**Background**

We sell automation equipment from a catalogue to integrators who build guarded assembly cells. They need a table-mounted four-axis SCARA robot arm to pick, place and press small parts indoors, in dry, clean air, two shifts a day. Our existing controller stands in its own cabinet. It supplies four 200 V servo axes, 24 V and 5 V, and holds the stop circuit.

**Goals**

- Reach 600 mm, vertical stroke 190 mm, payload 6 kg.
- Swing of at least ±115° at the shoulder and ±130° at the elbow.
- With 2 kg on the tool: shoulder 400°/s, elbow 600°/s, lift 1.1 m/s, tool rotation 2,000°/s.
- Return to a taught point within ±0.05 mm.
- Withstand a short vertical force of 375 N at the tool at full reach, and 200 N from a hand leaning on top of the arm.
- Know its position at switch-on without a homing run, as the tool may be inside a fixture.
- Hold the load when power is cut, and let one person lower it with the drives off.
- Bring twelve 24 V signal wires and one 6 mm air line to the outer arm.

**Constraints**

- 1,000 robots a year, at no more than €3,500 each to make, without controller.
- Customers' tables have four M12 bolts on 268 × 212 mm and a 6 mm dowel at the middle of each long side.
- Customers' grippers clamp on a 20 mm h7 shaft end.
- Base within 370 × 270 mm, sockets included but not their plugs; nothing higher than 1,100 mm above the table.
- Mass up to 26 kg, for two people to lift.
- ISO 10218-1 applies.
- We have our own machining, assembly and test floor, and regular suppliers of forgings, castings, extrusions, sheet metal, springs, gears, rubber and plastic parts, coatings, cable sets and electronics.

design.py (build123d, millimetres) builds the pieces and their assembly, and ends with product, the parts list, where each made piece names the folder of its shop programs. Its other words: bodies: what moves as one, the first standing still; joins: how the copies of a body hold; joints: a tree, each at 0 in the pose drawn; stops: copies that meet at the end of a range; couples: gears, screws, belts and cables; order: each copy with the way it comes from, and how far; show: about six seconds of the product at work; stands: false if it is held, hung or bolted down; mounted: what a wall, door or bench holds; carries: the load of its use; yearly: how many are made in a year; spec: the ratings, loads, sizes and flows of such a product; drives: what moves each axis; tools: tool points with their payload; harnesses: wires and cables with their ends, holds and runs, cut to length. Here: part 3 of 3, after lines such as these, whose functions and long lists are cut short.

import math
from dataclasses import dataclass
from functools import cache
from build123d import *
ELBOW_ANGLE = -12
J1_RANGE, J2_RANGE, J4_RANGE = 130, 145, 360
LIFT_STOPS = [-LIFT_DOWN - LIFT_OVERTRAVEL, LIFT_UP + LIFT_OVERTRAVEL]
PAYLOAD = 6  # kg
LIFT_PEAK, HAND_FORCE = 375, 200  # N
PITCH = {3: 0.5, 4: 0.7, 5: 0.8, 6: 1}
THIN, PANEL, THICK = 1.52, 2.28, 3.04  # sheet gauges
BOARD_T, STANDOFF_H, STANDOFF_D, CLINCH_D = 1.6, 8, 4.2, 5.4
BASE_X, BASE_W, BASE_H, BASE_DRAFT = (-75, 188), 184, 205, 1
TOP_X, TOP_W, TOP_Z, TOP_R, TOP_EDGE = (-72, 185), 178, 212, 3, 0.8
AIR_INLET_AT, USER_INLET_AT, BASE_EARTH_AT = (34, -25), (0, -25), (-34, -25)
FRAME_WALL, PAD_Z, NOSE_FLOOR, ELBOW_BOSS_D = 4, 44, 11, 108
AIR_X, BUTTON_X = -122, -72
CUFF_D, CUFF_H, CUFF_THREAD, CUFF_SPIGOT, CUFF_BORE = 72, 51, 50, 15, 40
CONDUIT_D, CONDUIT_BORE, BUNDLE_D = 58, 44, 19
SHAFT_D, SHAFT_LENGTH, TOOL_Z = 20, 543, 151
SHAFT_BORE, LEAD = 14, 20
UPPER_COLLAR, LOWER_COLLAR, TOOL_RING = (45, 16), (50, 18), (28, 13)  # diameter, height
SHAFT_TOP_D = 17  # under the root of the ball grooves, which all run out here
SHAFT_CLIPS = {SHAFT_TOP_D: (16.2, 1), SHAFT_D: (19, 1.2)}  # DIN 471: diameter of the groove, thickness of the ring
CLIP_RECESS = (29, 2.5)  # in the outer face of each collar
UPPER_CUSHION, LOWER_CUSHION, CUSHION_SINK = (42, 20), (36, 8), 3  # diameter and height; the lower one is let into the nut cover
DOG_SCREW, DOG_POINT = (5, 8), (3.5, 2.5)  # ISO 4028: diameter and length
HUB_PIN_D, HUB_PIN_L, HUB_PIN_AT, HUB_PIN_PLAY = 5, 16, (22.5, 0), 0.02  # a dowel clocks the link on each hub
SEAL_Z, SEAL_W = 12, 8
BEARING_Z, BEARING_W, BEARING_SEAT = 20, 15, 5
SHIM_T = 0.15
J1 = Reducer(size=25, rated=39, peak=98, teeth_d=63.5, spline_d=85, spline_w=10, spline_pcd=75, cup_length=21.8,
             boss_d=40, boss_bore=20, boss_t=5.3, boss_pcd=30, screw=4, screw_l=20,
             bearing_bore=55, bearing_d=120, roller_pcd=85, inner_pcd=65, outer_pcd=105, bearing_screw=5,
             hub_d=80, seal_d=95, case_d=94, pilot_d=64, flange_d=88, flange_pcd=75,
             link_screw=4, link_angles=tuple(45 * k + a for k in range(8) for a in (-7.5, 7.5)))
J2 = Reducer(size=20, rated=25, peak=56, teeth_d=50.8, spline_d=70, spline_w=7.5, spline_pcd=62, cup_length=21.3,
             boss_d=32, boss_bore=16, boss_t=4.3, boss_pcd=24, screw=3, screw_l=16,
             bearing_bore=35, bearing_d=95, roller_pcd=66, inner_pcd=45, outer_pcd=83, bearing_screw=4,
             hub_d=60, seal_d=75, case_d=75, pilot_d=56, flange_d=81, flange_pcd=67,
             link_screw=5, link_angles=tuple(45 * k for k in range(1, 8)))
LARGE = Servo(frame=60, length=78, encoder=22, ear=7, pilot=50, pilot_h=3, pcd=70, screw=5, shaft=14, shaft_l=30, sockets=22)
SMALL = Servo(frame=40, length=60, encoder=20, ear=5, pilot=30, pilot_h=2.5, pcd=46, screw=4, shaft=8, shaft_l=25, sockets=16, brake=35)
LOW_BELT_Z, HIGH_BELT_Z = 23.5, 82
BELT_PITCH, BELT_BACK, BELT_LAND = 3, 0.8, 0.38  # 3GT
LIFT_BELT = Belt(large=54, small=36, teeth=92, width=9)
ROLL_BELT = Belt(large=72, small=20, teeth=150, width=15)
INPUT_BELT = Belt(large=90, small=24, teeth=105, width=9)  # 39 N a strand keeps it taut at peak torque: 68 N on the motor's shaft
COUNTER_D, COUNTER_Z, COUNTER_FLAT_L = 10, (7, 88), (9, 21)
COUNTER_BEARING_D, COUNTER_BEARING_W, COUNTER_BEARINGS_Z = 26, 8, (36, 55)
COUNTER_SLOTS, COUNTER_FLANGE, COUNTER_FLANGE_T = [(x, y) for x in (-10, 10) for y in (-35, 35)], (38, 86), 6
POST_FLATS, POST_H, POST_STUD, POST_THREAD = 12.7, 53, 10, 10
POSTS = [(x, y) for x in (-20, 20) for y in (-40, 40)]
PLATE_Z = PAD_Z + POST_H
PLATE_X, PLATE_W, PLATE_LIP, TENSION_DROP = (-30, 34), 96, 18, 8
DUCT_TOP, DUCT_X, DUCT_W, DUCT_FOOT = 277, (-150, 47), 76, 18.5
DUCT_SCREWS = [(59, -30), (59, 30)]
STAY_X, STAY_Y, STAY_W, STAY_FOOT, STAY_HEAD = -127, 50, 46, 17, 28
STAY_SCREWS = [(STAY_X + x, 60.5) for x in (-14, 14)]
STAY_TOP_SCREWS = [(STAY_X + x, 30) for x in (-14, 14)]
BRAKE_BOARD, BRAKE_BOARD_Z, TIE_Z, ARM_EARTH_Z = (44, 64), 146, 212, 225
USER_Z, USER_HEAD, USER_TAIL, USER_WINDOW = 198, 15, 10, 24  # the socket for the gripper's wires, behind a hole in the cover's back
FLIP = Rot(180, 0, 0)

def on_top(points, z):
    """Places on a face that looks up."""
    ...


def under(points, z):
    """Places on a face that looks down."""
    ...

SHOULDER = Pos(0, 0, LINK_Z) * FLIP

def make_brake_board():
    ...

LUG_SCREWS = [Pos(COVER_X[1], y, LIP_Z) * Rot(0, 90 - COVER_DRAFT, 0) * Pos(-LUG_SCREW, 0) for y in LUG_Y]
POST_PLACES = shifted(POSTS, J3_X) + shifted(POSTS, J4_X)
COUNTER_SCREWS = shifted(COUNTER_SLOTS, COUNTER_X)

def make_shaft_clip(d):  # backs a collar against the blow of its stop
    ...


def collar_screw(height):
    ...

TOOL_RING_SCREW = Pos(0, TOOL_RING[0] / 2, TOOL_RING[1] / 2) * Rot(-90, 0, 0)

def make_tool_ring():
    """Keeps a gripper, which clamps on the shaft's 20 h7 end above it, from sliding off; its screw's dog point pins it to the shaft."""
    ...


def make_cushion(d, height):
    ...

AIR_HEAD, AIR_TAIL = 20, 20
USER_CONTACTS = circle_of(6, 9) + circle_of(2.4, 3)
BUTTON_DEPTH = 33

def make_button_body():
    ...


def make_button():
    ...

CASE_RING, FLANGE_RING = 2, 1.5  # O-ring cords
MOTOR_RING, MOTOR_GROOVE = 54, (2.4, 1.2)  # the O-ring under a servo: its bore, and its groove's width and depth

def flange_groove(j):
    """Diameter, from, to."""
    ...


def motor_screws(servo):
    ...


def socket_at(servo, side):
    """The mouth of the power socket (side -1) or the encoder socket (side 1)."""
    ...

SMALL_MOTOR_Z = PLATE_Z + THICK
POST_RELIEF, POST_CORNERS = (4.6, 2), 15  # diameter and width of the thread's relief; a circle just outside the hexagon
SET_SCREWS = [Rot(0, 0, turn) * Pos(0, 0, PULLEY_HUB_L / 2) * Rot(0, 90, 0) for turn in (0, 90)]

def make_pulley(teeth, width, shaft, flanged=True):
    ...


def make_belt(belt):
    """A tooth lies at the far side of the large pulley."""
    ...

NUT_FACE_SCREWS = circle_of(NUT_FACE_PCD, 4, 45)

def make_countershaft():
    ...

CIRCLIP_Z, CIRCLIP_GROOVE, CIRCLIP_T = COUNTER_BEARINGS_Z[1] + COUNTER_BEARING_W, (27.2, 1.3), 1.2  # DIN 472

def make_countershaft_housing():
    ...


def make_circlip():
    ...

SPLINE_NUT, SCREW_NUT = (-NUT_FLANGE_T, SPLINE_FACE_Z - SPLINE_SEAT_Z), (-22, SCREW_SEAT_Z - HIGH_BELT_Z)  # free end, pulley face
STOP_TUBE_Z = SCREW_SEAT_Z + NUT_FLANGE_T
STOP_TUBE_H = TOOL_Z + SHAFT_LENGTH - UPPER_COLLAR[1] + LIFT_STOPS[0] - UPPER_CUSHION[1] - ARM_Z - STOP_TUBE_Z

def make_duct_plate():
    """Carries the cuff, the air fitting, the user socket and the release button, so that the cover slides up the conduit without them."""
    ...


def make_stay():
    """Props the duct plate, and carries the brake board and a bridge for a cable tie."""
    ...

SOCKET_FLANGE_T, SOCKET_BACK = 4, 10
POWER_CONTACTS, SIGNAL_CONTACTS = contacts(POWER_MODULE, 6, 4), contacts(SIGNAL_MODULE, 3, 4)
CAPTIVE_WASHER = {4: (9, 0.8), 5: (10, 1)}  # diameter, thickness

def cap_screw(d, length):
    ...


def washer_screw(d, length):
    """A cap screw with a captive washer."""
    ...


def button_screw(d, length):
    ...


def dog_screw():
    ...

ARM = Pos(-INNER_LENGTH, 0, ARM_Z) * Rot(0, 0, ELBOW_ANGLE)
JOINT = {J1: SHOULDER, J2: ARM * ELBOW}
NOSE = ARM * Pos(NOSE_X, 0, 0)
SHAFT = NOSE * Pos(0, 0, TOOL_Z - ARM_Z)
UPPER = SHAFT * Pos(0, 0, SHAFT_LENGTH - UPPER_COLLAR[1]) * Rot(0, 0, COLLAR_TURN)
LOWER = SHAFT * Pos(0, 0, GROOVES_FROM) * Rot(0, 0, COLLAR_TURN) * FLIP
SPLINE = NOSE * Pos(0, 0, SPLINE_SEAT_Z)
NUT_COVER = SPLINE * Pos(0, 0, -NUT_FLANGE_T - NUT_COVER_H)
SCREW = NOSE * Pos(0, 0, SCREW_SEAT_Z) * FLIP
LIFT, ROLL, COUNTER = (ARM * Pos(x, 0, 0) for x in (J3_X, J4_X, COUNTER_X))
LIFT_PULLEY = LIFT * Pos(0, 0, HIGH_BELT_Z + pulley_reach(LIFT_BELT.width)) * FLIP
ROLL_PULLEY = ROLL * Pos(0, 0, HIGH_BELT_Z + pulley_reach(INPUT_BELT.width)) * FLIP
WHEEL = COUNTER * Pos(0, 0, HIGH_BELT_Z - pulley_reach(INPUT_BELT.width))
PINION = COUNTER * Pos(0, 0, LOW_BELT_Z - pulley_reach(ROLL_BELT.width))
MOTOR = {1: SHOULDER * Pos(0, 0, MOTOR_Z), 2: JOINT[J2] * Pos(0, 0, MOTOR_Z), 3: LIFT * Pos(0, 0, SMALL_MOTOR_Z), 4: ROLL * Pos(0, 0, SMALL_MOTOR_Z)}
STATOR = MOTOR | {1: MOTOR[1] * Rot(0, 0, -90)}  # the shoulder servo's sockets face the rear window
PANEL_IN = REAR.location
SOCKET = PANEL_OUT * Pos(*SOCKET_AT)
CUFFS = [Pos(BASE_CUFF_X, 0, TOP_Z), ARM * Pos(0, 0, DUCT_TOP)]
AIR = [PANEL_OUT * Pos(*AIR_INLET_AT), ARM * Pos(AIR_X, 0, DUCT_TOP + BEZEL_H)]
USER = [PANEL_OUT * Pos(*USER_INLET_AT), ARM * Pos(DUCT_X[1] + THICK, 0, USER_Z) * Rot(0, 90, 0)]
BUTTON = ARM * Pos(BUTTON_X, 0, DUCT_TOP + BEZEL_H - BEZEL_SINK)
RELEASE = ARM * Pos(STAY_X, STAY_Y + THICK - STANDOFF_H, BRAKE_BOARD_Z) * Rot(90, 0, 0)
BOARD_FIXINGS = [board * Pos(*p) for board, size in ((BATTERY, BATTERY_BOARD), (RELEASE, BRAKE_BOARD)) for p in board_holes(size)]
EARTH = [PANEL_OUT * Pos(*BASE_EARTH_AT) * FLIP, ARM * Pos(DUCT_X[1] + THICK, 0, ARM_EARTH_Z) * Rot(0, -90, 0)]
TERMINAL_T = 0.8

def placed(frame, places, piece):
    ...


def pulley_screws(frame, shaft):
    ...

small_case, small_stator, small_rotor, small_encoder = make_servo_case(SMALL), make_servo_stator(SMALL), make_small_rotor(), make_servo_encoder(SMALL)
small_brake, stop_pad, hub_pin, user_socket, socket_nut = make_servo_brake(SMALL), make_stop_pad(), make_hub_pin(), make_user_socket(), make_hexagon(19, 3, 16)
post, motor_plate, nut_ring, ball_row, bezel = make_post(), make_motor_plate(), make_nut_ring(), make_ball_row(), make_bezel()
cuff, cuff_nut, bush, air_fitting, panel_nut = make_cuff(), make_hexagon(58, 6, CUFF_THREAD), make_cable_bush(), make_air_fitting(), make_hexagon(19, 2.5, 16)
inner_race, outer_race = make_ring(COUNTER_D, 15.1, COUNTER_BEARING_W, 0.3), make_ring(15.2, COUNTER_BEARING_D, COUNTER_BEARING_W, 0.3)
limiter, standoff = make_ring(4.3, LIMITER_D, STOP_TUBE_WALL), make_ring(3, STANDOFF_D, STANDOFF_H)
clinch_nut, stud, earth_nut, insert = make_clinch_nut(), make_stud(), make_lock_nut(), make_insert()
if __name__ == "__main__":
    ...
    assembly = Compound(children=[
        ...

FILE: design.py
        LOWER * collar_screw(LOWER_COLLAR[1]) * cap_screw(4, 12),  # Collar screw-2
        UPPER * Pos(0, 0, UPPER_COLLAR[1] - CLIP_RECESS[1]) * make_shaft_clip(SHAFT_TOP_D),  # Upper circlip-1
        LOWER * Pos(0, 0, LOWER_COLLAR[1] - CLIP_RECESS[1]) * make_shaft_clip(SHAFT_D),  # Lower circlip-1
        NOSE * Pos(0, 0, STOP_TUBE_Z + STOP_TUBE_H) * make_cushion(*UPPER_CUSHION),  # Cushion-1
        NUT_COVER * Pos(0, 0, CUSHION_SINK) * FLIP * make_cushion(*LOWER_CUSHION),  # Lower cushion-1
        SHAFT * make_tool_ring(),  # Tool ring-1
        SHAFT * TOOL_RING_SCREW * Pos(0, 0, DOG_SCREW[1] - DOG_POINT[1] - (TOOL_RING[0] - SHAFT_D) / 2) * dog_screw(),  # Tool ring screw-1
        COUNTER * make_countershaft_housing(),  # Countershaft housing-1
        COUNTER * make_countershaft(),  # Countershaft-1
        *[COUNTER * Pos(0, 0, z) * inner_race for z in COUNTER_BEARINGS_Z],  # Bearing inner ring

        *[COUNTER * Pos(0, 0, z) * outer_race for z in COUNTER_BEARINGS_Z],  # Bearing outer ring
        COUNTER * Pos(0, 0, CIRCLIP_Z + 0.05) * make_circlip(),  # Circlip-1
        *placed(ARM, on_top(COUNTER_SCREWS, PAD_Z + COUNTER_FLANGE_T), washer_screw(5, 16)),  # Countershaft screw
        PINION * make_pulley(ROLL_BELT.small, ROLL_BELT.width, COUNTER_D),  # Small counter pulley-1
        WHEEL * make_pulley(INPUT_BELT.large, INPUT_BELT.width, COUNTER_D, flanged=False),  # Large counter pulley-1
        LIFT_PULLEY * make_pulley(LIFT_BELT.small, LIFT_BELT.width, SMALL.shaft),  # J3 motor pulley-1
        ROLL_PULLEY * make_pulley(INPUT_BELT.small, INPUT_BELT.width, SMALL.shaft),  # J4 motor pulley-1
        *pulley_screws(PINION, COUNTER_D),  # Set screw
        *pulley_screws(WHEEL, COUNTER_D),  # Set screw
        *pulley_screws(LIFT_PULLEY, SMALL.shaft),  # Set screw
        *pulley_screws(ROLL_PULLEY, SMALL.shaft),  # Set screw
        NOSE * Pos(0, 0, HIGH_BELT_Z) * make_belt(LIFT_BELT),  # J3 belt-1
        NOSE * Pos(0, 0, LOW_BELT_Z) * make_belt(ROLL_BELT),  # J4 output belt-1
        COUNTER * Pos(0, 0, HIGH_BELT_Z) * make_belt(INPUT_BELT),  # J4 input belt-1
        *placed(ARM, on_top(POST_PLACES, PAD_Z), Rot(0, 0, 30) * post),  # Post
        *[unit * Pos(0, 0, PLATE_Z) * motor_plate for unit in (LIFT, ROLL)],  # Motor plate
        *[unit * place * clinch_nut for unit in (LIFT, ROLL) for place in under(motor_screws(SMALL), PLATE_Z)],  # Motor nut
        *placed(ARM, on_top(POST_PLACES, SMALL_MOTOR_Z), washer_screw(4, 12)),  # Post screw
        *[unit * Pos(x + POST_FLATS / 2 + 16, y, PLATE_Z - TENSION_DROP) * Rot(0, 90, 0) * cap_screw(3, 16) for unit in (LIFT, ROLL) for x, y in POSTS[2:]],  # Tension screw
        MOTOR[3] * small_case,  # J3 servo case-1
        MOTOR[3] * small_stator,  # J3 servo stator-1
        MOTOR[3] * small_rotor,  # J3 servo rotor-1
        MOTOR[3] * small_brake,  # J3 servo brake-1
        MOTOR[3] * small_encoder,  # J3 servo encoder-1
        MOTOR[4] * small_case,  # J4 servo case-1
        MOTOR[4] * small_stator,  # J4 servo stator-1
        MOTOR[4] * small_rotor,  # J4 servo rotor-1
        MOTOR[4] * small_brake,  # J4 servo brake-1
        MOTOR[4] * small_encoder,  # J4 servo encoder-1
        *placed(MOTOR[3], on_top(motor_screws(SMALL), SMALL.ear), cap_screw(SMALL.screw, 10)),  # J3 motor screw
        *placed(MOTOR[4], on_top(motor_screws(SMALL), SMALL.ear), cap_screw(SMALL.screw, 10)),  # J4 motor screw
        ARM * make_stay(),  # Stay-1
        ARM * make_duct_plate(),  # Duct plate-1
        *placed(ARM, under(STAY_TOP_SCREWS, DUCT_TOP - 2 * THICK), clinch_nut),  # Clinch nut
        *placed(ARM, on_top(STAY_SCREWS + DUCT_SCREWS, PAD_Z + THICK), button_screw(4, 10)),  # Foot screw
        *placed(ARM, on_top(STAY_TOP_SCREWS, DUCT_TOP), button_screw(4, 8)),  # Duct screw
        RELEASE * make_brake_board(),  # Brake board-1
        *[place * Pos(0, 0, -STANDOFF_H) * standoff for place in BOARD_FIXINGS],  # Board standoff
        *[place * Pos(0, 0, BOARD_T) * button_screw(3, 6) for place in BOARD_FIXINGS],  # Board screw
        *[place * stud for place in EARTH],  # Earth stud
        *[place * Pos(0, 0, sheet + TERMINAL_T) * earth_nut for place, sheet in zip(EARTH, (PANEL, THICK))],  # Earth nut
        *[place * cuff for place in CUFFS],  # Cuff
        *[place * Pos(0, 0, -wall) * FLIP * cuff_nut for place, wall in zip(CUFFS, (TOP_Z - BASE_H, THICK))],  # Cuff nut
        *[place * Pos(0, 0, -CUFF_SPIGOT) * bush for place in CUFFS],  # Cable bush
        *[ARM * Pos(x, 0, DUCT_TOP) * bezel for x in (AIR_X, BUTTON_X)],  # Bezel
        *[place * air_fitting for place in AIR],  # Air fitting
        *[place * user_socket for place in USER],  # User socket
        *[place * Pos(0, 0, -sheet) * FLIP * socket_nut for place, sheet in zip(USER, (PANEL, THICK))],  # Socket nut
        PANEL_IN * Pos(*AIR_INLET_AT) * FLIP * panel_nut,  # Panel nut-1
        *placed(ARM, under([(AIR_X, 0), (BUTTON_X, 0)], DUCT_TOP - THICK), panel_nut),  # Panel nut
        BUTTON * make_button_body(),  # Release switch-1
        BUTTON * make_button(),  # Release button-1
    ])


# ================================================================ pieces
WHITE = "#ececec paint"
ABOVE, BELOW = [0, 0, 1], [0, 0, -1]


def point(frame, x=0, y=0, z=0):
    return [round(v, 3) for v in (frame * Pos(x, y, z)).position]


def way(frame, x=0, y=0, z=0):
    return [round(v, 6) for v in (frame * Pos(x, y, z)).position - frame.position]


def copies(name, last, first=1):
    return [f"{name}-{k}" for k in range(first, last + 1)]


def one_of(*names):
    return [f"{name}-1" for name in names]


def made(material, finish, *names):
    return {name: {"folder": name.lower().replace(" ", "_"), "material": material, "finish": finish} for name in names}


def bought(name, material, finish, grams, threads=None):
    return {"bought": name, "material": material, "finish": finish, "grams": grams} | ({"threads": threads} if threads else {})


def threads(d, points, start, end, pitch=None, male=False):
    return [{"male": male, "d": d, "pitch": pitch or PITCH[d], "from": [x, y, start], "to": [x, y, end]} for x, y in points]


def standard(name, *uses):
    return {use: {"bought": name} for use in uses}


CENTRE = [(0, 0)]


def reducer_pieces(n, j, set_grams, ring_grams):
    gear = f"strain wave reducer, cup component set {j.size}, {j.ratio} to 1, {j.rated} N m, input bore 14"
    bearing = f"bolted crossed roller bearing {j.bearing_bore} x {j.bearing_d} x {BEARING_W}"
    return {
        **made("aluminium 7075-T6", "grey anodised aluminium", f"{n} hub"),
        **made("aluminium 6061-T6", "aluminium", f"{n} housing", f"{n} motor flange"),
        **made("steel C45", "blackened steel", f"{n} clamp ring"),
        f"{n} circular spline": bought(gear, "cast iron", "grey steel", set_grams[0]),
        f"{n} flexspline": bought(gear, "alloy steel", "bright steel", set_grams[1]),
        f"{n} wave generator": bought(gear, "bearing steel", "bright steel", set_grams[2]),
        f"{n} bearing outer ring": bought(bearing, "bearing steel", "ground steel", ring_grams[0]),
        f"{n} bearing inner ring": bought(bearing, "bearing steel", "ground steel", ring_grams[1], threads(j.bearing_screw, j.inner_screws, 0, BEARING_W)),
        f"{n} friction shim": bought(f"diamond-coated friction shim for a size {j.size} cup, {SHIM_T} thick", "spring steel", "grey steel", round(j.boss_d ** 2 / 1600, 1)),
        f"{n} seal": bought(f"rotary shaft seal {j.hub_d} x {j.seal_d} x {SEAL_W}, type A, nbr", "rubber", "black rubber", round(0.45 * j.hub_d)),
        **standard(f"ORING {j.spline_d + 1}x{CASE_RING}", f"{n} housing O-ring"),
        **standard(f"ORING {flange_groove(j)[0]}x{FLANGE_RING}", f"{n} flange O-ring"),
        **standard(f"ISO4762 M{j.link_screw}x25", f"{n} link screw"),
        **standard(f"ISO4762 M{j.bearing_screw}x25", f"{n} hub screw"),
        **standard(f"ISO4762 M{j.bearing_screw}x35", f"{n} bearing screw"),
        **standard(f"ISO4762 M{j.screw}x16", f"{n} cup screw"),
        **standard(f"ISO4762 M{j.screw}x{j.screw_l}", f"{n} spline screw", f"{n} flange screw"),
    }


def servo_pieces(prefix, name, grams, rotor_threads=None):
    return {f"{prefix} case": bought(name, "aluminium", "black paint", grams[0]), f"{prefix} stator": bought(name, "electrical steel", "copper", grams[1]),
            f"{prefix} rotor": bought(name, "steel", "bright steel", grams[2], rotor_threads), f"{prefix} encoder": bought(name, "PA6", "dark grey plastic", grams[3])}


def pulley_piece(teeth, width, shaft, grams):
    holes = [{"male": False, "d": 4, "pitch": PITCH[4], "from": point(place, z=shaft / 2), "to": point(place, z=shaft / 2 + 5)} for place in SET_SCREWS]
    return bought(f"timing pulley 3GT, {teeth} teeth, {width} mm belt, bore {shaft}", "aluminium 6061", "aluminium", grams, holes)


def belt_piece(belt):
    name = f"timing belt 3GT, high-torque round-tooth 3 mm, {belt.width} wide, endless, {belt.teeth * BELT_PITCH} long, {belt.teeth} teeth"
    return bought(name, "rubber", "black rubber", round(belt.teeth * belt.width / 150)) | {"flexible": True}


def washer_screw_piece(d, length, grams):
    shank = threads(d, CENTRE, 0, CAPTIVE_WASHER[d][1] - length, male=True)
    return bought(f"socket head screw M{d} x {length} with captive washer, ISO 10644", "alloy steel", "blackened steel", grams, shank)


def shaft_clip_piece(d, grams):
    return bought(f"shaft circlip DIN 471 {d} x {SHAFT_CLIPS[d][1]}", "spring steel", "blackened spring steel", grams) | {"flexible": True}


def cushion_piece(d, height, grams):
    return bought(f"urethane buffer washer {SHAFT_D + 1} x {d} x {height}, 80 Shore A", "rubber", "grey rubber", grams)


BALL_SCREW = "ball screw spline shaft 20 x 20, 543 long, hollow, with rotary ball screw nut"
BALL_SPLINE = "rotary ball spline nut 20 with flanged support bearing"  # sold matched with the shaft
# The shaft hangs on both nuts, so both are braked: with the full load it asks 0.15 N m of the J3 motor and 0.02 N m of the J4 motor.
SMALL_SERVO = "AC servo motor 40 mm, 100 W, 200 V 1.1 A, 0.32 N m, 6000 rpm, 17-bit absolute encoder, holding brake 0.32 N m 24 V 0.26 A, shaft 8 x 25 for 78 N radial"
CONNECTOR = "heavy-duty connector size 10B, bulkhead housing, 24 power and 12 signal crimp contacts, 250 V 10 A"
PUSH_BUTTON = "flush momentary push button switch, M16 x 1, 24 V 3 A"
PIECES = {
    **made("aluminium A356", WHITE, "Base", "Inner link", "Arm frame"),  # heat treated to T6 before they are machined
    **made("aluminium 6061-T6", WHITE, "Top plate"),
    **made("aluminium 5052-H32", WHITE, "Link plate"),
    **made("aluminium 5052-H32", "aluminium", "Bottom plate", "Connector plate", "Duct plate", "Stay"),
    **made("PC-ABS", "#ececec plastic", "Cover", "Link cap"),
    **made("PA6-GF30", "black plastic", "Stop tube"),
    **made("aluminium 6061-T6", "aluminium", "Nut housing", "Countershaft housing", "Screw nut pulley", "Spline nut pulley"),
    **made("aluminium 6061-T6", "grey anodised aluminium", "Nut cover"),
    **made("aluminium 6061-T6", "dark grey anodised aluminium", "Bezel"),
    **made("steel C45", "zinc steel", "Upper collar", "Lower collar", "Tool ring"),
    **made("steel C45", "blackened steel", "Countershaft"),
    **made("free-cutting steel 11SMnPb30", "blackened steel", "Generator spacer", "End washer"),
    **made("steel DC01", "zinc steel", "Motor plate"),
    **made("FR4", "green plastic", "Battery board", "Brake board"),
    "Post": {"folder": "post", "material": "free-cutting steel 11SMnPb30", "finish": "blackened steel", "threads": threads(6, CENTRE, -POST_RELIEF[1], -POST_STUD, male=True)},
    **reducer_pieces("J1", J1, (210, 84, 126), (590, 410)),
    **reducer_pieces("J2", J2, (130, 56, 84), (371, 249)),
    **servo_pieces("Servo", "AC servo motor 60 mm, 400 W, 200 V 2.8 A, 1.27 N m, 6000 rpm, 17-bit absolute encoder, oil seal", (260, 480, 300, 60),
                   threads(5, CENTRE, -LARGE.shaft_l, 12 - LARGE.shaft_l)),
    **servo_pieces("J3 servo", SMALL_SERVO, (100, 190, 130, 40)),
    **servo_pieces("J4 servo", SMALL_SERVO, (100, 190, 130, 40)),
    **{f"J{k} servo brake": bought(SMALL_SERVO, "steel", "black paint", 200) for k in (3, 4)},
    "Shaft": bought(BALL_SCREW, "hardened steel", "stainless steel", 580),
    "Screw nut": bought(BALL_SCREW, "bearing steel", "ground steel", 330, threads(4, NUT_FACE_SCREWS, SCREW_NUT[1], SCREW_NUT[1] - 8)),
    "Screw nut ring": bought(BALL_SCREW, "bearing steel", "ground steel", 165),
    "Screw nut bearing": bought(BALL_SCREW, "bearing steel", "bright steel", 6),
    "Spline nut": bought(BALL_SPLINE, "bearing steel", "ground steel", 320, threads(4, NUT_FACE_SCREWS, SPLINE_NUT[1], SPLINE_NUT[1] - 8)),
    "Spline nut ring": bought(BALL_SPLINE, "bearing steel", "stainless steel", 165),
    "Spline nut bearing": bought(BALL_SPLINE, "bearing steel", "bright steel", 6),
    "Small counter pulley": pulley_piece(ROLL_BELT.small, ROLL_BELT.width, COUNTER_D, 14),
    "Large counter pulley": pulley_piece(INPUT_BELT.large, INPUT_BELT.width, COUNTER_D, 85),
    "J3 motor pulley": pulley_piece(LIFT_BELT.small, LIFT_BELT.width, SMALL.shaft, 32),
    "J4 motor pulley": pulley_piece(INPUT_BELT.small, INPUT_BELT.width, SMALL.shaft, 8),
    "J3 belt": belt_piece(LIFT_BELT),
    "J4 output belt": belt_piece(ROLL_BELT),
    "J4 input belt": belt_piece(INPUT_BELT),
    "Generator key": bought("feather key 5 x 5, 12 long, round ends", "steel C45", "bright steel", 2.1),
    "Circlip": bought("bore circlip DIN 472 26 x 1.2, groove 27.2 x 1.3", "spring steel", "blackened spring steel", 1.6) | {"flexible": True},
    "Upper circlip": shaft_clip_piece(SHAFT_TOP_D, 0.8),
    "Lower circlip": shaft_clip_piece(SHAFT_D, 1.3),
    "Limiter": bought("compression limiter M4, 4.3 x 6 x 3", "hardened steel", "zinc steel", 0.3),
    "Cushion": cushion_piece(*UPPER_CUSHION, 25),
    "Lower cushion": cushion_piece(*LOWER_CUSHION, 6.4),
    "Stop pad": bought("urethane buffer pad 8 x 10 x 3, 90 Shore A", "rubber", "grey rubber", 0.3),
    "Hole plug": bought("hole plug 22 mm, flat head 26.5, panel 0.8 to 3.2", "pa66", "dark grey plastic", 1.6),
    "Cuff": bought("swivel conduit fitting for 58 mm corrugated conduit, M50 x 1.5", "PA6", "black plastic", 110, threads(CUFF_THREAD, CENTRE, 0, -CUFF_SPIGOT, 1.5, True)),
    "Cuff nut": bought("hex lock nut M50x1.5, 58 across flats, 6 high", "PA6", "black plastic", 7, threads(CUFF_THREAD, CENTRE, 0, 6, 1.5)),
    "Cable bush": bought("split strain relief grommet with flange, for a 40 bore", "rubber", "black rubber", 18),
    "Air fitting": bought("bulkhead push-in pneumatic union M16 x 1, 6 mm tube, 10 bar", "brass", "nickel", 60, threads(16, CENTRE, 0, -AIR_TAIL, 1, True)),
    "Panel nut": bought("hex lock nut M16x1, 19 across flats, 2.5 high", "brass", "nickel", 2.4, threads(16, CENTRE, 0, 2.5, 1)),
    "User socket": bought("M12 panel socket, 12 poles, screened, solder cups, M16 x 1.5, 30 V 1.5 A", "brass", "nickel", 22, threads(16, CENTRE, 0, -USER_TAIL, 1.5, True)),
    "Socket nut": bought("hex lock nut M16x1.5, 19 across flats, 3 high", "brass", "nickel", 2.8, threads(16, CENTRE, 0, 3, 1.5)),
    "Release switch": bought(PUSH_BUTTON, "stainless steel 304", "stainless steel", 13.7, threads(16, CENTRE, 0, -15, 1, True)),
    "Release button": bought(PUSH_BUTTON, "stainless steel 304", "stainless steel", 2.3),
    "Connector housing": bought(CONNECTOR, "aluminium", "grey paint", 110),
    "Connector insert": bought(CONNECTOR, "PC", "grey plastic", 70),
    "Countershaft screw": washer_screw_piece(5, 16, 4.1),
    "Tool ring screw": bought("socket set screw with dog point M5 x 8, ISO 4028", "alloy steel", "blackened steel", 0.8,
                              threads(DOG_SCREW[0], CENTRE, 0, DOG_POINT[1] - DOG_SCREW[1], male=True)),
    "Post screw": washer_screw_piece(4, 12, 2.1),
    **standard("BEARING 6000", "Bearing inner ring", "Bearing outer ring"),
    **standard(f"ORING {MOTOR_RING}x{FLANGE_RING}", "Motor O-ring"),
    **standard("ISO4762 M6x16", "Top plate screw"),
    **standard("ISO4762 M5x16", "J1 motor screw", "J2 motor screw", "Tower screw"),
    **standard("ISO4762 M5x12", "End screw"),
    **standard("ISO4762 M4x20", "Cover screw", "Lower flange screw"),
    **standard("ISO4762 M4x16", "Upper flange screw"),
    **standard("ISO4762 M4x12", "Collar screw", "J3 pulley screw", "J4 pulley screw"),
    **standard("ISO4762 M4x10", "Connector screw", "J3 motor screw", "J4 motor screw"),
    **standard("ISO4762 M3x16", "Tension screw"),
    **standard("ISO7380 M4x10", "Bottom screw", "Rear screw", "Lug screw", "Foot screw"),
    **standard("ISO7380 M4x8", "Link plate screw", "Duct screw"),
    **standard("ISO7380 M3x6", "Board screw"),
    **standard("ISO4026 M4x4", "Set screw"),
    **standard(f"ISO2338 {HUB_PIN_D}x{HUB_PIN_L}", "Hub pin"),
    **standard("ISO10511 M4", "Earth nut"),
    **standard("STUD M4x12", "Earth stud"),
    **standard("CLINCH M4", "Clinch nut", "Motor nut"),
    **standard("STANDOFF M3x8", "Board standoff"),
    **standard("INSERT M4x7", "Cover insert"),
}
PIECES["Arm frame"]["threads"] = threads(6, POST_PLACES, PAD_Z, PAD_Z - 12)


# ================================================================ bodies
def output_side(n, j):
    return (one_of(f"{n} hub", f"{n} bearing inner ring", f"{n} friction shim", f"{n} flexspline", f"{n} clamp ring")
            + copies(f"{n} hub screw", 8) + copies(f"{n} cup screw", 8) + copies(f"{n} link screw", len(j.link_angles)))


def input_side(k):
    return [f"J{k} wave generator-1"] + [f"{name}-{k}" for name in ("Servo rotor", "Generator spacer", "Generator key", "End washer", "End screw")]


BODIES = {
    "base": ["Base-1"],
    "J1 rotor": input_side(1),
    "inner link": one_of("Inner link", "Link cap", "Hole plug", "Link plate") + copies("Link plate screw", 4) + copies("Hub pin", 2) + output_side("J1", J1) + output_side("J2", J2),
    "outer arm": [  # the belts run, and the nuts' ball rows turn at half speed
        *one_of("Arm frame", "Cover", "J2 seal", "J2 bearing outer ring", "J2 circular spline", "J2 housing", "J2 motor flange", "J2 housing O-ring", "J2 flange O-ring",
                "Spline nut ring", "Nut cover", "Nut housing", "Screw nut ring", "Stop tube", "Cushion", "Lower cushion", "Countershaft housing", "Circlip",
                "J3 belt", "J4 output belt", "J4 input belt", "J3 servo case", "J3 servo stator", "J3 servo encoder", "J4 servo case", "J4 servo stator",
                "J4 servo encoder", "J3 servo brake", "J4 servo brake", "Stay", "Duct plate", "Brake board", "Release switch"),
        *[f"{name}-2" for name in ("Servo case", "Servo stator", "Servo encoder", "Motor O-ring", "Earth stud", "Earth nut", "Cuff", "Cuff nut", "Cable bush", "Air fitting",
                                   "User socket", "Socket nut")],
        *[copy for run in (("J2 spline screw", 12), ("J2 bearing screw", 8), ("J2 flange screw", 4), ("J2 motor screw", 4), ("Cover insert", 2), ("Cover screw", 2), ("Lug screw", 2),
                           ("Lower flange screw", 6), ("Upper flange screw", 6), ("Tower screw", 4), ("Bearing outer ring", 2),
                           ("Countershaft screw", 4), ("Post", 8), ("Motor plate", 2), ("Post screw", 8), ("Tension screw", 4),
                           ("J3 motor screw", 4), ("J4 motor screw", 4), ("Stop pad", 4, 3), ("Duct screw", 2),
                           ("Spline nut bearing", 2), ("Screw nut bearing", 2), ("Bezel", 2), ("Foot screw", 4), ("Motor nut", 8), ("Limiter", 6),
                           ("Clinch nut", 6, 5), ("Board standoff", 8, 5), ("Board screw", 8, 5), ("Panel nut", 3, 2)) for copy in copies(*run)],
    ],
    "J2 rotor": input_side(2),
    "spline nut": one_of("Spline nut", "Spline nut pulley") + copies("J4 pulley screw", 4),
    "countershaft": one_of("Countershaft", "Small counter pulley", "Large counter pulley") + copies("Bearing inner ring", 2) + copies("Set screw", 4),
    "J4 rotor": one_of("J4 servo rotor", "J4 motor pulley") + copies("Set screw", 8, 7),
    "shaft": one_of("Shaft", "Upper collar", "Lower collar", "Upper circlip", "Lower circlip", "Tool ring", "Tool ring screw") + copies("Collar screw", 2),
    "screw nut": one_of("Screw nut", "Screw nut pulley") + copies("J3 pulley screw", 4),
    "J3 rotor": one_of("J3 servo rotor", "J3 motor pulley") + copies("Set screw", 6, 5),
    "button": ["Release button-1"],
}


def hinge(name, on, moves, frame, **more):
    return {"name": name, "type": "hinge", "on": on, "moves": moves, "at": point(frame), "axis": ABOVE, **more}


JOINTS = [
    hinge("J1", "base", "inner link", SHOULDER * Pos(0, 0, BEARING_Z + BEARING_W / 2), range=[-J1_RANGE, J1_RANGE]),
    hinge("J2", "inner link", "outer arm", JOINT[J2] * Pos(0, 0, BEARING_Z + BEARING_W / 2), range=[-J2_RANGE - ELBOW_ANGLE, J2_RANGE - ELBOW_ANGLE]),
    hinge("J4", "outer arm", "spline nut", SPLINE, range=[-J4_RANGE, J4_RANGE]),
    {"name": "J3", "type": "slide", "on": "spline nut", "moves": "shaft", "at": point(SPLINE), "axis": ABOVE, "range": LIFT_STOPS},
    hinge("J1 motor", "base", "J1 rotor", MOTOR[1]),
    hinge("J2 motor", "outer arm", "J2 rotor", MOTOR[2]),
    hinge("J3 nut", "outer arm", "screw nut", SCREW),
    hinge("J3 motor", "outer arm", "J3 rotor", MOTOR[3]),
    hinge("J4 countershaft", "outer arm", "countershaft", COUNTER * Pos(0, 0, PAD_Z)),
    hinge("J4 motor", "outer arm", "J4 rotor", MOTOR[4]),
    {"name": "brake release", "type": "slide", "on": "outer arm", "moves": "button", "at": point(BUTTON), "axis": BELOW, "range": [0, 2.5]},
]
COUPLES = [
    {"follows": "J1 motor", "drive": "J1", "ratio": -J1.ratio, "between": ["J1 wave generator-1", "J1 flexspline-1"], "unit": True},
    {"follows": "J2 motor", "drive": "J2", "ratio": J2.ratio, "between": ["J2 wave generator-1", "J2 flexspline-1"], "unit": True},
    # the screw nut also turns one for one with J4, to keep the shaft at its height
    {"follows": "J3 nut", "drive": "J3", "ratio": -360 / LEAD, "between": ["Screw nut-1", "Shaft-1"], "unit": True},
    {"follows": "J3 motor", "drive": "J3 nut", "between": ["J3 motor pulley-1", "Screw nut pulley-1"], "belt": "J3 belt-1"},
    {"follows": "J4 countershaft", "drive": "J4", "between": ["Small counter pulley-1", "Spline nut pulley-1"], "belt": "J4 output belt-1"},
    {"follows": "J4 motor", "drive": "J4 countershaft", "between": ["J4 motor pulley-1", "Large counter pulley-1"], "belt": "J4 input belt-1"},
]
JOINS = [
    ["J1 seal-1", "Top plate-1", "press"], ["J2 seal-1", "Arm frame-1", "press"],  # drawn as fitted: their rubber is 0.3 oversize
    ["Link cap-1", "Inner link-1", "snap"], ["Hole plug-1", "Link cap-1", "snap"], ["Circlip-1", "Countershaft housing-1", "snap"],
    ["Upper collar-1", "Shaft-1", "clamp"], ["Lower collar-1", "Shaft-1", "clamp"],
    ["Upper circlip-1", "Shaft-1", "snap"], ["Lower circlip-1", "Shaft-1", "snap"],
    ["Cushion-1", "Stop tube-1", "glue"], ["Lower cushion-1", "Nut cover-1", "glue"],
    *[[copy, "Top plate-1", "glue"] for copy in copies("Stop pad", 2)],
    *[[copy, "Arm frame-1", "glue"] for copy in copies("Stop pad", 4, 3)],
    ["Hub pin-1", "J1 hub-1", "press"], ["Hub pin-2", "J2 hub-1", "press"],
    ["Cable bush-1", "Cuff-1", "press"], ["Cable bush-2", "Cuff-2", "press"],
    *[[copy, "Countershaft-1", "press"] for copy in copies("Bearing inner ring", 2)],
    *[[copy, "Cover-1", "press"] for copy in copies("Cover insert", 2)],  # knurled, and set with heat
    *[[copy, "Countershaft housing-1", "glue"] for copy in copies("Bearing outer ring", 2)],
    # nuts, standoffs and earth studs are self-clinching: the sheet flows into their undercut
    ["Earth stud-1", "Connector plate-1", "press"], ["Earth stud-2", "Duct plate-1", "press"],
    *[[copy, f"Motor plate-{k}", "press"] for k in (1, 2) for copy in copies("Motor nut", 4 * k, 4 * k - 3)],
    *[[copy, "Connector plate-1", "press"] for copy in copies("Clinch nut", 4)],
    *[[copy, "Bottom plate-1", "press"] for copy in copies("Board standoff", 4)],
    *[[copy, "Stay-1", "press"] for copy in copies("Board standoff", 8, 5) + copies("Clinch nut", 6, 5)],
]


# ================================================================ order of assembly
def put(what, side=None, travel=40):
    step = {"put": [what] if isinstance(what, str) else what}
    return step | {"from": side, "travel": travel} if side else step


def laid_in(belt):
    return {"put": [belt], "in_place": "wound"}  # each endless belt is laid in slack, and its pulleys then enter the loop by their free ends


def group(name, *steps):
    return {"group": name, "steps": list(steps)}


def servo(prefix, k=1):
    return [f"{prefix} {part}-{k}" for part in ("case", "stator", "rotor", "encoder")]


def braked_servo(prefix):
    return servo(prefix) + [f"{prefix} brake-1"]


def set_screws(frame, first):
    return [put(f"Set screw-{first}", way(frame, x=1), 10), put(f"Set screw-{first + 1}", way(frame, y=1), 10)]


def reducer_groups(k, j):
    """The three sub-assemblies of a joint."""
    n, motor_side, link_side = f"J{k}", way(JOINT[j], z=1), way(JOINT[j], z=-1)
    return [
        group(f"{n} output", put(f"{n} hub-1"), put(f"Hub pin-{k}", link_side),
              put(one_of(f"{n} bearing inner ring", f"{n} bearing outer ring"), motor_side), put(copies(f"{n} hub screw", 8), link_side),
              put(f"{n} friction shim-1", motor_side), put(f"{n} flexspline-1", motor_side), put(f"{n} clamp ring-1", motor_side), put(copies(f"{n} cup screw", 8), motor_side, 50)),
        group(f"{n} gear case", put(f"{n} housing-1"), put(f"{n} circular spline-1", link_side, 50), put(copies(f"{n} spline screw", 12), link_side, 60),
              put(f"{n} housing O-ring-1", link_side)),
        group(f"{n} input", put(f"{n} motor flange-1"), put(f"{n} flange O-ring-1", link_side), put(f"Motor O-ring-{k}", motor_side),
              put(servo("Servo", k), motor_side), put(copies(f"{n} motor screw", 4), motor_side, 120),
              put(f"Generator spacer-{k}", link_side), put(f"Generator key-{k}", way(JOINT[j], x=1), 50), put(f"{n} wave generator-1", link_side),
              put(f"End washer-{k}", link_side), put(f"End screw-{k}", link_side)),
    ]


def reducer_steps(k, j):
    n, motor_side = f"J{k}", way(JOINT[j], z=1)
    return [put(f"{n} seal-1", motor_side, 60), put(f"@{n} output", motor_side, 70), put(f"@{n} gear case", motor_side, 60), put(copies(f"{n} bearing screw", 8), motor_side, 80),
            put(f"@{n} input", motor_side, 50), put(copies(f"{n} flange screw", 4), motor_side, 130), put(copies("Stop pad", 2 * k, 2 * k - 1), way(JOINT[j], z=-1))]


def cuff_steps(k):
    return [put(f"Cuff-{k}", ABOVE), put(f"Cuff nut-{k}", BELOW), put(f"Cable bush-{k}", BELOW)]  # the split bush goes round the bundle once that is in


BEHIND, INSIDE, REARWARD, INBOARD = [1, 0, 0], [-1, 0, 0], way(ARM, x=1), way(ARM, y=-1)
# Cap screws are class 12.9. All but the cover's, and the set screws, go in with threadlocker, which also seals
# the reducers' through holes; the reducers are greased before they are closed
ORDER = [
    *reducer_groups(1, J1),
    *reducer_groups(2, J2),
    group("shoulder", put("Top plate-1"), *cuff_steps(1), *reducer_steps(1, J1)),
    group("floor", put("Bottom plate-1"), put(copies("Board standoff", 4), BELOW), put("Battery board-1", ABOVE), put(copies("Board screw", 4), ABOVE)),
    group("rear panel", put("Connector plate-1"), put(copies("Clinch nut", 4), INSIDE), put("Earth stud-1", BEHIND), put("Earth nut-1", INSIDE),
          put("Air fitting-1", BEHIND), put("Panel nut-1", INSIDE), put("User socket-1", BEHIND), put("Socket nut-1", INSIDE),
          put(one_of("Connector housing", "Connector insert"), BEHIND), put(copies("Connector screw", 4), BEHIND)),
    group("spindle", put("Countershaft-1"), put(["Bearing inner ring-1", "Bearing outer ring-1"], BELOW), put(["Bearing inner ring-2", "Bearing outer ring-2"], ABOVE)),
    group("countershaft", put("Countershaft housing-1"), put("@spindle", ABOVE, 70), put("Circlip-1", ABOVE),
          put("Small counter pulley-1", BELOW), *set_screws(PINION, 1)),
    group("lift drive", put("Motor plate-1"), put(copies("Motor nut", 4), BELOW),
          put(braked_servo("J3 servo"), ABOVE), put(copies("J3 motor screw", 4), ABOVE, 125), put("J3 motor pulley-1", BELOW), *set_screws(LIFT_PULLEY, 5)),
    group("roll drive", put("Motor plate-2"), put(copies("Motor nut", 8, 5), BELOW),
          put(braked_servo("J4 servo"), ABOVE), put(copies("J4 motor screw", 4), ABOVE, 125), put("J4 motor pulley-1", BELOW), *set_screws(ROLL_PULLEY, 7)),
    group("ball screw", put(one_of("Shaft", "Screw nut", "Screw nut ring") + copies("Screw nut bearing", 2)),
          put("Screw nut pulley-1", BELOW, 240), put(copies("J3 pulley screw", 4), BELOW, 240)),
    group("stay", put("Stay-1"), put(copies("Clinch nut", 6, 5), BELOW, 10), put(copies("Board standoff", 8, 5), way(ARM, y=1)), put("Brake board-1", INBOARD),
          put(copies("Board screw", 8, 5), INBOARD)),
    group("duct", put("Duct plate-1"), put("Earth stud-2", REARWARD), put("Earth nut-2", way(ARM, x=-1)), *cuff_steps(2), put(copies("Bezel", 2), ABOVE),
          put("Air fitting-2", ABOVE), put(one_of("Release switch", "Release button"), ABOVE), put(copies("Panel nut", 3, 2), BELOW),
          put("User socket-2", REARWARD), put("Socket nut-2", way(ARM, x=-1))),
    group("cover", put("Cover-1"), put(copies("Cover insert", 2), BELOW)),
    group("elbow", put("Arm frame-1"), *reducer_steps(2, J2)),
    put("Base-1"),
    put("@shoulder", ABOVE, 200), put(copies("Top plate screw", 6), BELOW, 210),
    put("@floor", BELOW), put(copies("Bottom screw", 4), BELOW),
    put("Inner link-1", ABOVE), put(copies("J1 link screw", 16), ABOVE, 80), put("Link cap-1", ABOVE), put("Hole plug-1", ABOVE),
    put("@elbow", ABOVE), put(copies("J2 link screw", 7), BELOW, 80), put("Link plate-1", BELOW, 10), put(copies("Link plate screw", 4), BELOW),
    put(one_of("Spline nut ring", "Spline nut") + copies("Spline nut bearing", 2), BELOW, 50), put("Nut cover-1", BELOW), put(copies("Lower flange screw", 6), BELOW),
    put("Lower cushion-1", BELOW), put("Spline nut pulley-1", ABOVE), put(copies("J4 pulley screw", 4), ABOVE),
    laid_in("J4 output belt-1"), put("@countershaft", ABOVE, 60), put(copies("Countershaft screw", 4), ABOVE, 60),
    put("Large counter pulley-1", ABOVE), *set_screws(WHEEL, 3),  # afterwards a ball-end key reaches the countershaft's screws past it
    put("Nut housing-1", ABOVE), put(copies("Tower screw", 4), ABOVE, 80), put(copies("Post", 8), ABOVE, 60),
    laid_in("J3 belt-1"), put("@ball screw", ABOVE, 260), put("Stop tube-1", ABOVE, 300), put(copies("Limiter", 6), ABOVE),
    put(copies("Upper flange screw", 6), ABOVE), put("Cushion-1", ABOVE, 180),
    put("@lift drive", ABOVE, 90), put(copies("Post screw", 4), ABOVE), put(copies("Tension screw", 2), REARWARD, 14),
    laid_in("J4 input belt-1"), put("@roll drive", ABOVE, 110), put(copies("Post screw", 8, 5), ABOVE), put(copies("Tension screw", 4, 3), REARWARD, 14),
    put("Lower collar-1", BELOW, 85), put("Lower circlip-1", BELOW, 70), put("Collar screw-2", way(LOWER, y=-1)),
    put("Tool ring-1", BELOW), put("Tool ring screw-1", way(ARM, y=1)),
    put("@stay", ABOVE), put(copies("Foot screw", 2), ABOVE), put("@duct", ABOVE), put(copies("Foot screw", 4, 3), ABOVE), put(copies("Duct screw", 2), ABOVE),
    # The cover is threaded over the conduit's free end, which goes into the base only afterwards. For service the shaft is run
    # right down; the cover then clears it after 215 mm of lift, and slides back along the conduit.
    put("@cover", ABOVE, 370), put(copies("Cover screw", 2), BELOW, 60), put(copies("Lug screw", 2), way(ARM * LUG_SCREWS[0], z=1)),
    put("Upper collar-1", ABOVE), put("Upper circlip-1", ABOVE), put("Collar screw-1", way(UPPER, y=-1)),
    put("@rear panel", BEHIND), put(copies("Rear screw", 6), BEHIND),
]


# ================================================================ wiring
# The controller stands in a cabinet of its own, with the servo amplifiers and the two-channel stop circuit that cuts them.
# The amplifiers guard the motors against overload, and limit J1 and J2 to the peak torques of their reducers.
# Rails, all from the controller through the connector at the back of the base:
#   200 V three-phase from four amplifiers: J1 and J2 2.8 A (8.5 A peak), J3 and J4 1.1 A (3.3 A peak)
#   24 V 0.52 A for the brakes of J3 and J4, from a protected output; the release button's feed is fused at 1 A on the brake board
#   5 V 0.45 A for the encoders; 3.6 V from the cell on the battery board keeps their turn counts
# Motors: U, V, W and earth in AWG20, J1 by "J1 power", J2 to J4 by "Arm" through the conduit.
# Encoders: screened pairs to the battery board, J1 by "J1 encoder", J2 to J4 by "Arm", and on to the controller by "Signals".
#   Each screen's drain wire (FG) has pin 1 of its plugs; the board joins them, bonds them to the base, and passes them on to the controller.
# Brakes: the controller's output comes by "Arm" to the brake board, which drives them by "J3 brake" and "J4 brake"; the button comes in by "Release".
# Gripper: twelve screened cores (24 V, 0.5 A each) and an air hose go by "Arm" from the connector plate to the arm.
# What ends on the connector plate has slack to draw the plate a hand's width off, to reach the cell and the plugs.
MOTOR_AMPS, BRAKE_AMPS = {1: 2.8, 2: 2.8, 3: 1.1, 4: 1.1}, 0.26
PHASES = {"U": "red", "V": "white", "W": "black", "PE": "green-yellow"}
PAIR_COLOURS = {1: ("green", "yellow"), 2: ("grey", "pink"), 3: ("blue", "violet"), 4: ("white", "brown")}
BRAKE_WIRES = {"0V": "blue", "BRK": "yellow", "+24V": "brown"}
POWER_PINS = [f"{phase}{k}" for k in MOTOR for phase in PHASES] + [*BRAKE_WIRES, "PE arm", "PE base"]
SIGNAL_PINS = ["FG", "+5V", "GND"] + [f"SD{k}{pole}" for k in MOTOR for pole in "PN"]
USER_COLOURS = ("brown", "blue", "white", "green", "pink", "yellow", "black", "grey", "red", "violet", "grey-pink", "red-blue")
DRAIN = "clear"  # the sleeve on a screen's drain wire
CONDUIT_WAY = [[x, 0, z] for x, z in ((134, 350), (128, 475), (123, 596), (121, 656), (112, 716), (92, 775), (53, 833), (-16, 884), (-89, 898), (-159, 884),
                                      (-224, 837), (-263, 780), (-285, 724))]
ARM_SLACK_AT, J1_SLACK_AT = [85, 35, 125], [75, 70, 130]


def connector_end(names, order=POWER_PINS, places=POWER_CONTACTS):
    pins = {name: point(SOCKET, *places[order.index(name)], -SOCKET_BACK) for name in names}
    middle = [round(sum(v) / len(pins), 3) for v in zip(*pins.values())]
    return {"on": "Connector insert-1", "by": "ferrule", "at": middle, "out": INSIDE, "pins": pins}

def servo_end(k, side):
    size, case = (LARGE, f"Servo case-{k}") if k < 3 else (SMALL, f"J{k} servo case-1")
    return {"on": case, "by": "Mini-Fit 2x2" if side < 0 else "Micro-Fit 2x4", "at": point(STATOR[k], *socket_at(size, side)), "out": way(STATOR[k], z=1),
            "row": way(STATOR[k], x=1), "keyed": "by its length and a numbered sleeve"}


def board_end(board, ref):
    return {"board": f"{board} board-1", "ref": ref, "keyed": "by a numbered sleeve"}


def earth_end(k, sheet, out):
    return {"on": f"Earth stud-{k}", "by": "ring M4", "at": point(EARTH[k - 1], z=sheet), "out": out, "row": way(EARTH[k - 1], z=1)}


def air_end(k):
    return {"on": f"Air fitting-{k}", "by": "fitting", "at": point(AIR[k - 1], z=-AIR_TAIL), "out": way(AIR[k - 1], z=-1)}


def motor_wires(k):
    return [["PE" if phase == "PE" else f"{phase}{k}", f"power.{phase}{k}", f"m{k}.{pin}", f"AWG20 flex 600 V {colour}", 0 if phase == "PE" else MOTOR_AMPS[k]]
            for pin, (phase, colour) in enumerate(PHASES.items(), 1)]


def encoder_cable(k):
    cores = [("FG", DRAIN, 0), ("+5V", "red", 0.11), ("GND", "black", 0.11), ("VBAT", "orange", 0), ("GND", "brown", 0), (f"SD{k}P", "blue", 0), (f"SD{k}N", "violet", 0)]
    return {"kind": "6x0.14 screened robot cable, twisted pairs and drain wire", "from": f"b{k}", "to": f"e{k}",
            "cores": [[net, str(pin), str(pin), colour, amps] for pin, (net, colour, amps) in enumerate(cores, 1)]}


def user_end(k):
    cups = {str(pin): at for pin, at in enumerate(USER_CONTACTS, 1)} | {"shell": (0, 6)}
    return {"on": f"User socket-{k}", "by": "solder", "at": point(USER[k - 1], z=-USER_TAIL), "out": way(USER[k - 1], z=-1),
            "pins": {pin: point(USER[k - 1], *at, -USER_TAIL) for pin, at in cups.items()}}


def brake_harness(k, side, ref, length):
    """The two leads of a motor's brake leave it on the side that faces the board."""
    coil = {"on": f"J{k} servo brake-1", "by": "lead", "at": point(MOTOR[k], side * SMALL.frame / 2, 0, SMALL.length + 6), "out": way(MOTOR[k], x=side), "row": way(MOTOR[k], y=1)}
    return {"name": f"J{k} brake", "after": "Foot screw-2", "ends": {"coil": coil, "board": board_end("Brake", ref)},
            "runs": [{"via": ["coil", length, "board"], "cover": "sleeve"}],
            "wires": [["0V", "board.1", "coil.1", "AWG24 blue", BRAKE_AMPS], ["COIL", "board.2", "coil.2", "AWG24 yellow", BRAKE_AMPS]]}


USER_CABLE = {"kind": "12x0.14 screened robot cable with drain wire", "from": "user in", "to": "user out",
              "cores": [[f"USER{pin}", str(pin), str(pin), colour, 0.5] for pin, colour in enumerate(USER_COLOURS, 1)] + [["FG", "shell", "shell", DRAIN, 0]]}
AFTER_COVER = {"after": "Lug screw-2"}
OUTER_MOTORS = (2, 3, 4)
HARNESSES = [
    {"name": "Arm", "after": "Duct screw-2",
     "ends": {"power": connector_end(POWER_PINS[4:-1]), "brake": board_end("Brake", "J1"), "earth": earth_end(2, THICK, way(ARM, y=-1)), "inlet": air_end(1), "outlet": air_end(2),
              "user in": user_end(1), "user out": user_end(2), **{f"b{k}": board_end("Battery", f"J{k}") | AFTER_COVER for k in OUTER_MOTORS},
              **{f"m{k}": servo_end(k, -1) for k in OUTER_MOTORS}, **{f"e{k}": servo_end(k, 1) for k in OUTER_MOTORS}},
     "holds": {"base bush": {"by": "Cable bush-1", "at": point(CUFFS[0], z=-9), "along": ABOVE} | AFTER_COVER,
               # the conduit swivels in both cuffs, and only the bundle inside it twists
               "base cuff": {"by": "Cuff-1", "at": point(CUFFS[0], z=32), "along": ABOVE} | AFTER_COVER,
               "arm cuff": {"by": "Cuff-2", "at": point(CUFFS[1], z=32), "along": BELOW},
               "arm bush": {"by": "Cable bush-2", "at": point(CUFFS[1], z=-9), "along": BELOW},
               "stay": {"tie": "Stay-1", "at": point(ARM, STAY_X, STAY_Y - 5, TIE_Z), "along": way(ARM, x=-1)}},
     "runs": [{"via": ["power", 240, ARM_SLACK_AT, "base bush"], "cover": "braid"}, ["inlet", 270, "base bush"], ["user in", 270, "base bush"],
              *[[f"b{k}", 186, "base bush"] for k in OUTER_MOTORS],
              ["base bush", 41, "base cuff"],
              {"via": ["base cuff", 1176, *CONDUIT_WAY, "arm cuff"], "cover": f"conduit {CONDUIT_BORE}"},
              ["arm cuff", 41, "arm bush"],
              ["arm bush", 115, "m2"], ["arm bush", 115, "e2"], ["arm bush", 150, "m4"], ["arm bush", 150, "e4"], ["arm bush", 80, "earth"], ["arm bush", 165, "outlet"],
              ["arm bush", 92, "user out"], ["arm bush", 165, "stay"], ["stay", 142, "m3"], ["stay", 127, "e3"], ["stay", 70, "brake"]],
     "wires": [*[wire for k in OUTER_MOTORS for wire in motor_wires(k)],
               *[[net, f"power.{net}", f"brake.{pin}", f"AWG24 flex {colour}", 2 * BRAKE_AMPS] for pin, (net, colour) in enumerate(BRAKE_WIRES.items(), 1)],
               ["PE", "power.PE arm", "earth.1", "AWG18 flex green-yellow"]],
     "cables": [*[encoder_cable(k) for k in OUTER_MOTORS], USER_CABLE, {"kind": "PU hose 6x4", "d": 6, "from": "inlet", "to": "outlet"}]},
    {"name": "J1 power", "after": "Bottom screw-4",
     "ends": {"power": connector_end(POWER_PINS[:4]), "m1": servo_end(1, -1) | {"exit": BEHIND}},
     "runs": [{"via": ["power", 285, J1_SLACK_AT, "m1"], "cover": "braid"}],
     "wires": motor_wires(1)},
    {"name": "J1 encoder", "after": "Bottom screw-4",
     "ends": {"b1": board_end("Battery", "J1"), "e1": servo_end(1, 1) | {"exit": BEHIND}},
     "runs": [["b1", 106, "e1"]],
     "cables": [encoder_cable(1)]},
    {"name": "Signals", "after": "Bottom screw-4",
     "ends": {"signal": connector_end(SIGNAL_PINS, SIGNAL_PINS, SIGNAL_CONTACTS), "board": board_end("Battery", "J5")},
     "runs": [["signal", 290, "board"]],
     "cables": [{"kind": "10x0.14 screened cable, twisted pairs and drain wire", "from": "signal", "to": "board",
                 "cores": [[net, net, str(pin), colour, 0.45 if net in ("+5V", "GND") else 0]
                           for pin, (net, colour) in enumerate(zip(SIGNAL_PINS, sum(PAIR_COLOURS.values(), (DRAIN, "red", "black"))), 1)]}]},
    {"name": "Base earth", "after": "Connector screw-4",
     "ends": {"power": connector_end(["PE base"]), "earth": earth_end(1, PANEL, ABOVE)},
     "runs": [["power", 85, "earth"]],
     "wires": [["PE", "power.PE base", "earth.1", "AWG18 green-yellow"]]},
    brake_harness(3, 1, "J2", 115),
    brake_harness(4, -1, "J4", 75),
    {"name": "Release", "after": "Duct screw-2",
     "ends": {"switch": {"on": "Release switch-1", "by": "solder", "at": point(BUTTON, z=-BUTTON_DEPTH), "out": BELOW, "row": REARWARD, "pitch": 8},
              "board": board_end("Brake", "J3")},
     "runs": [{"via": ["switch", 120, "board"], "cover": "twisted"}],
     "wires": [["FUSED", "board.1", "switch.1", "AWG24 brown", 2 * BRAKE_AMPS], ["MANUAL", "board.2", "switch.2", "AWG24 white", 2 * BRAKE_AMPS]]},
]
product = {
    "name": "Four-axis SCARA robot, 600 mm",
    "yearly": 1000,
    "pieces": PIECES,
    "bodies": BODIES,
    "joins": JOINS,
    "joints": JOINTS,
    "stops": [{"joint": "J3", "at": LIFT_STOPS[1], "between": ["Lower collar-1", "Lower cushion-1"]},
              {"joint": "J3", "at": LIFT_STOPS[0], "between": ["Upper collar-1", "Cushion-1"]}],
    "couples": COUPLES,
    "drives": [
        {"joint": "J1", "by": ["Servo stator-1", "Servo rotor-1"], "rated": J1.rated, "peak": J1.peak, "speed": 400},
        {"joint": "J2", "by": ["Servo stator-2", "Servo rotor-2"], "rated": J2.rated, "peak": J2.peak, "speed": 600},
        {"joint": "J3", "by": ["J3 servo stator-1", "J3 servo rotor-1"], "rated": 125, "peak": LIFT_PEAK, "speed": 1100, "brake": True, "with": "J4"},
        {"joint": "J4", "by": ["J4 servo stator-1", "J4 servo rotor-1"], "rated": 4, "peak": 12, "speed": 2000, "brake": True},
    ],
    "tools": [{"on": "Shaft-1", "at": point(SHAFT), "payload_kg": PAYLOAD}],
    "harnesses": HARNESSES,
    "order": ORDER,
    "show": [
        {"move": {"J1": -35, "J2": -45, "J3": 40}, "seconds": 0.9},
        {"move": {"J3": -125}, "seconds": 0.6},
        {"move": {"J3": 40}, "seconds": 0.6},
        {"move": {"J1": 60, "J2": 100, "J4": 180}, "seconds": 1.5},
        {"move": {"J3": -125, "J4": 270}, "seconds": 0.7},
        {"move": {"J3": 40}, "seconds": 0.6},
        {"move": {"J1": 0, "J2": 0, "J3": 0, "J4": 0}, "seconds": 1.2},
    ],
    "stands": False,
    "mounted": ["Base-1"],
    "carries": [{"on": ["Shaft-1"], "newtons": round(9.81 * PAYLOAD)}],
    "spec": {"grams": 21000,
             "loads": [{"on": "Shaft-1", "newtons": LIFT_PEAK, "way": BELOW, "at": point(SHAFT)},
                       {"on": "Cuff-2", "newtons": HAND_FORCE, "way": BELOW, "at": point(CUFFS[1], z=CUFF_H)}]},
}
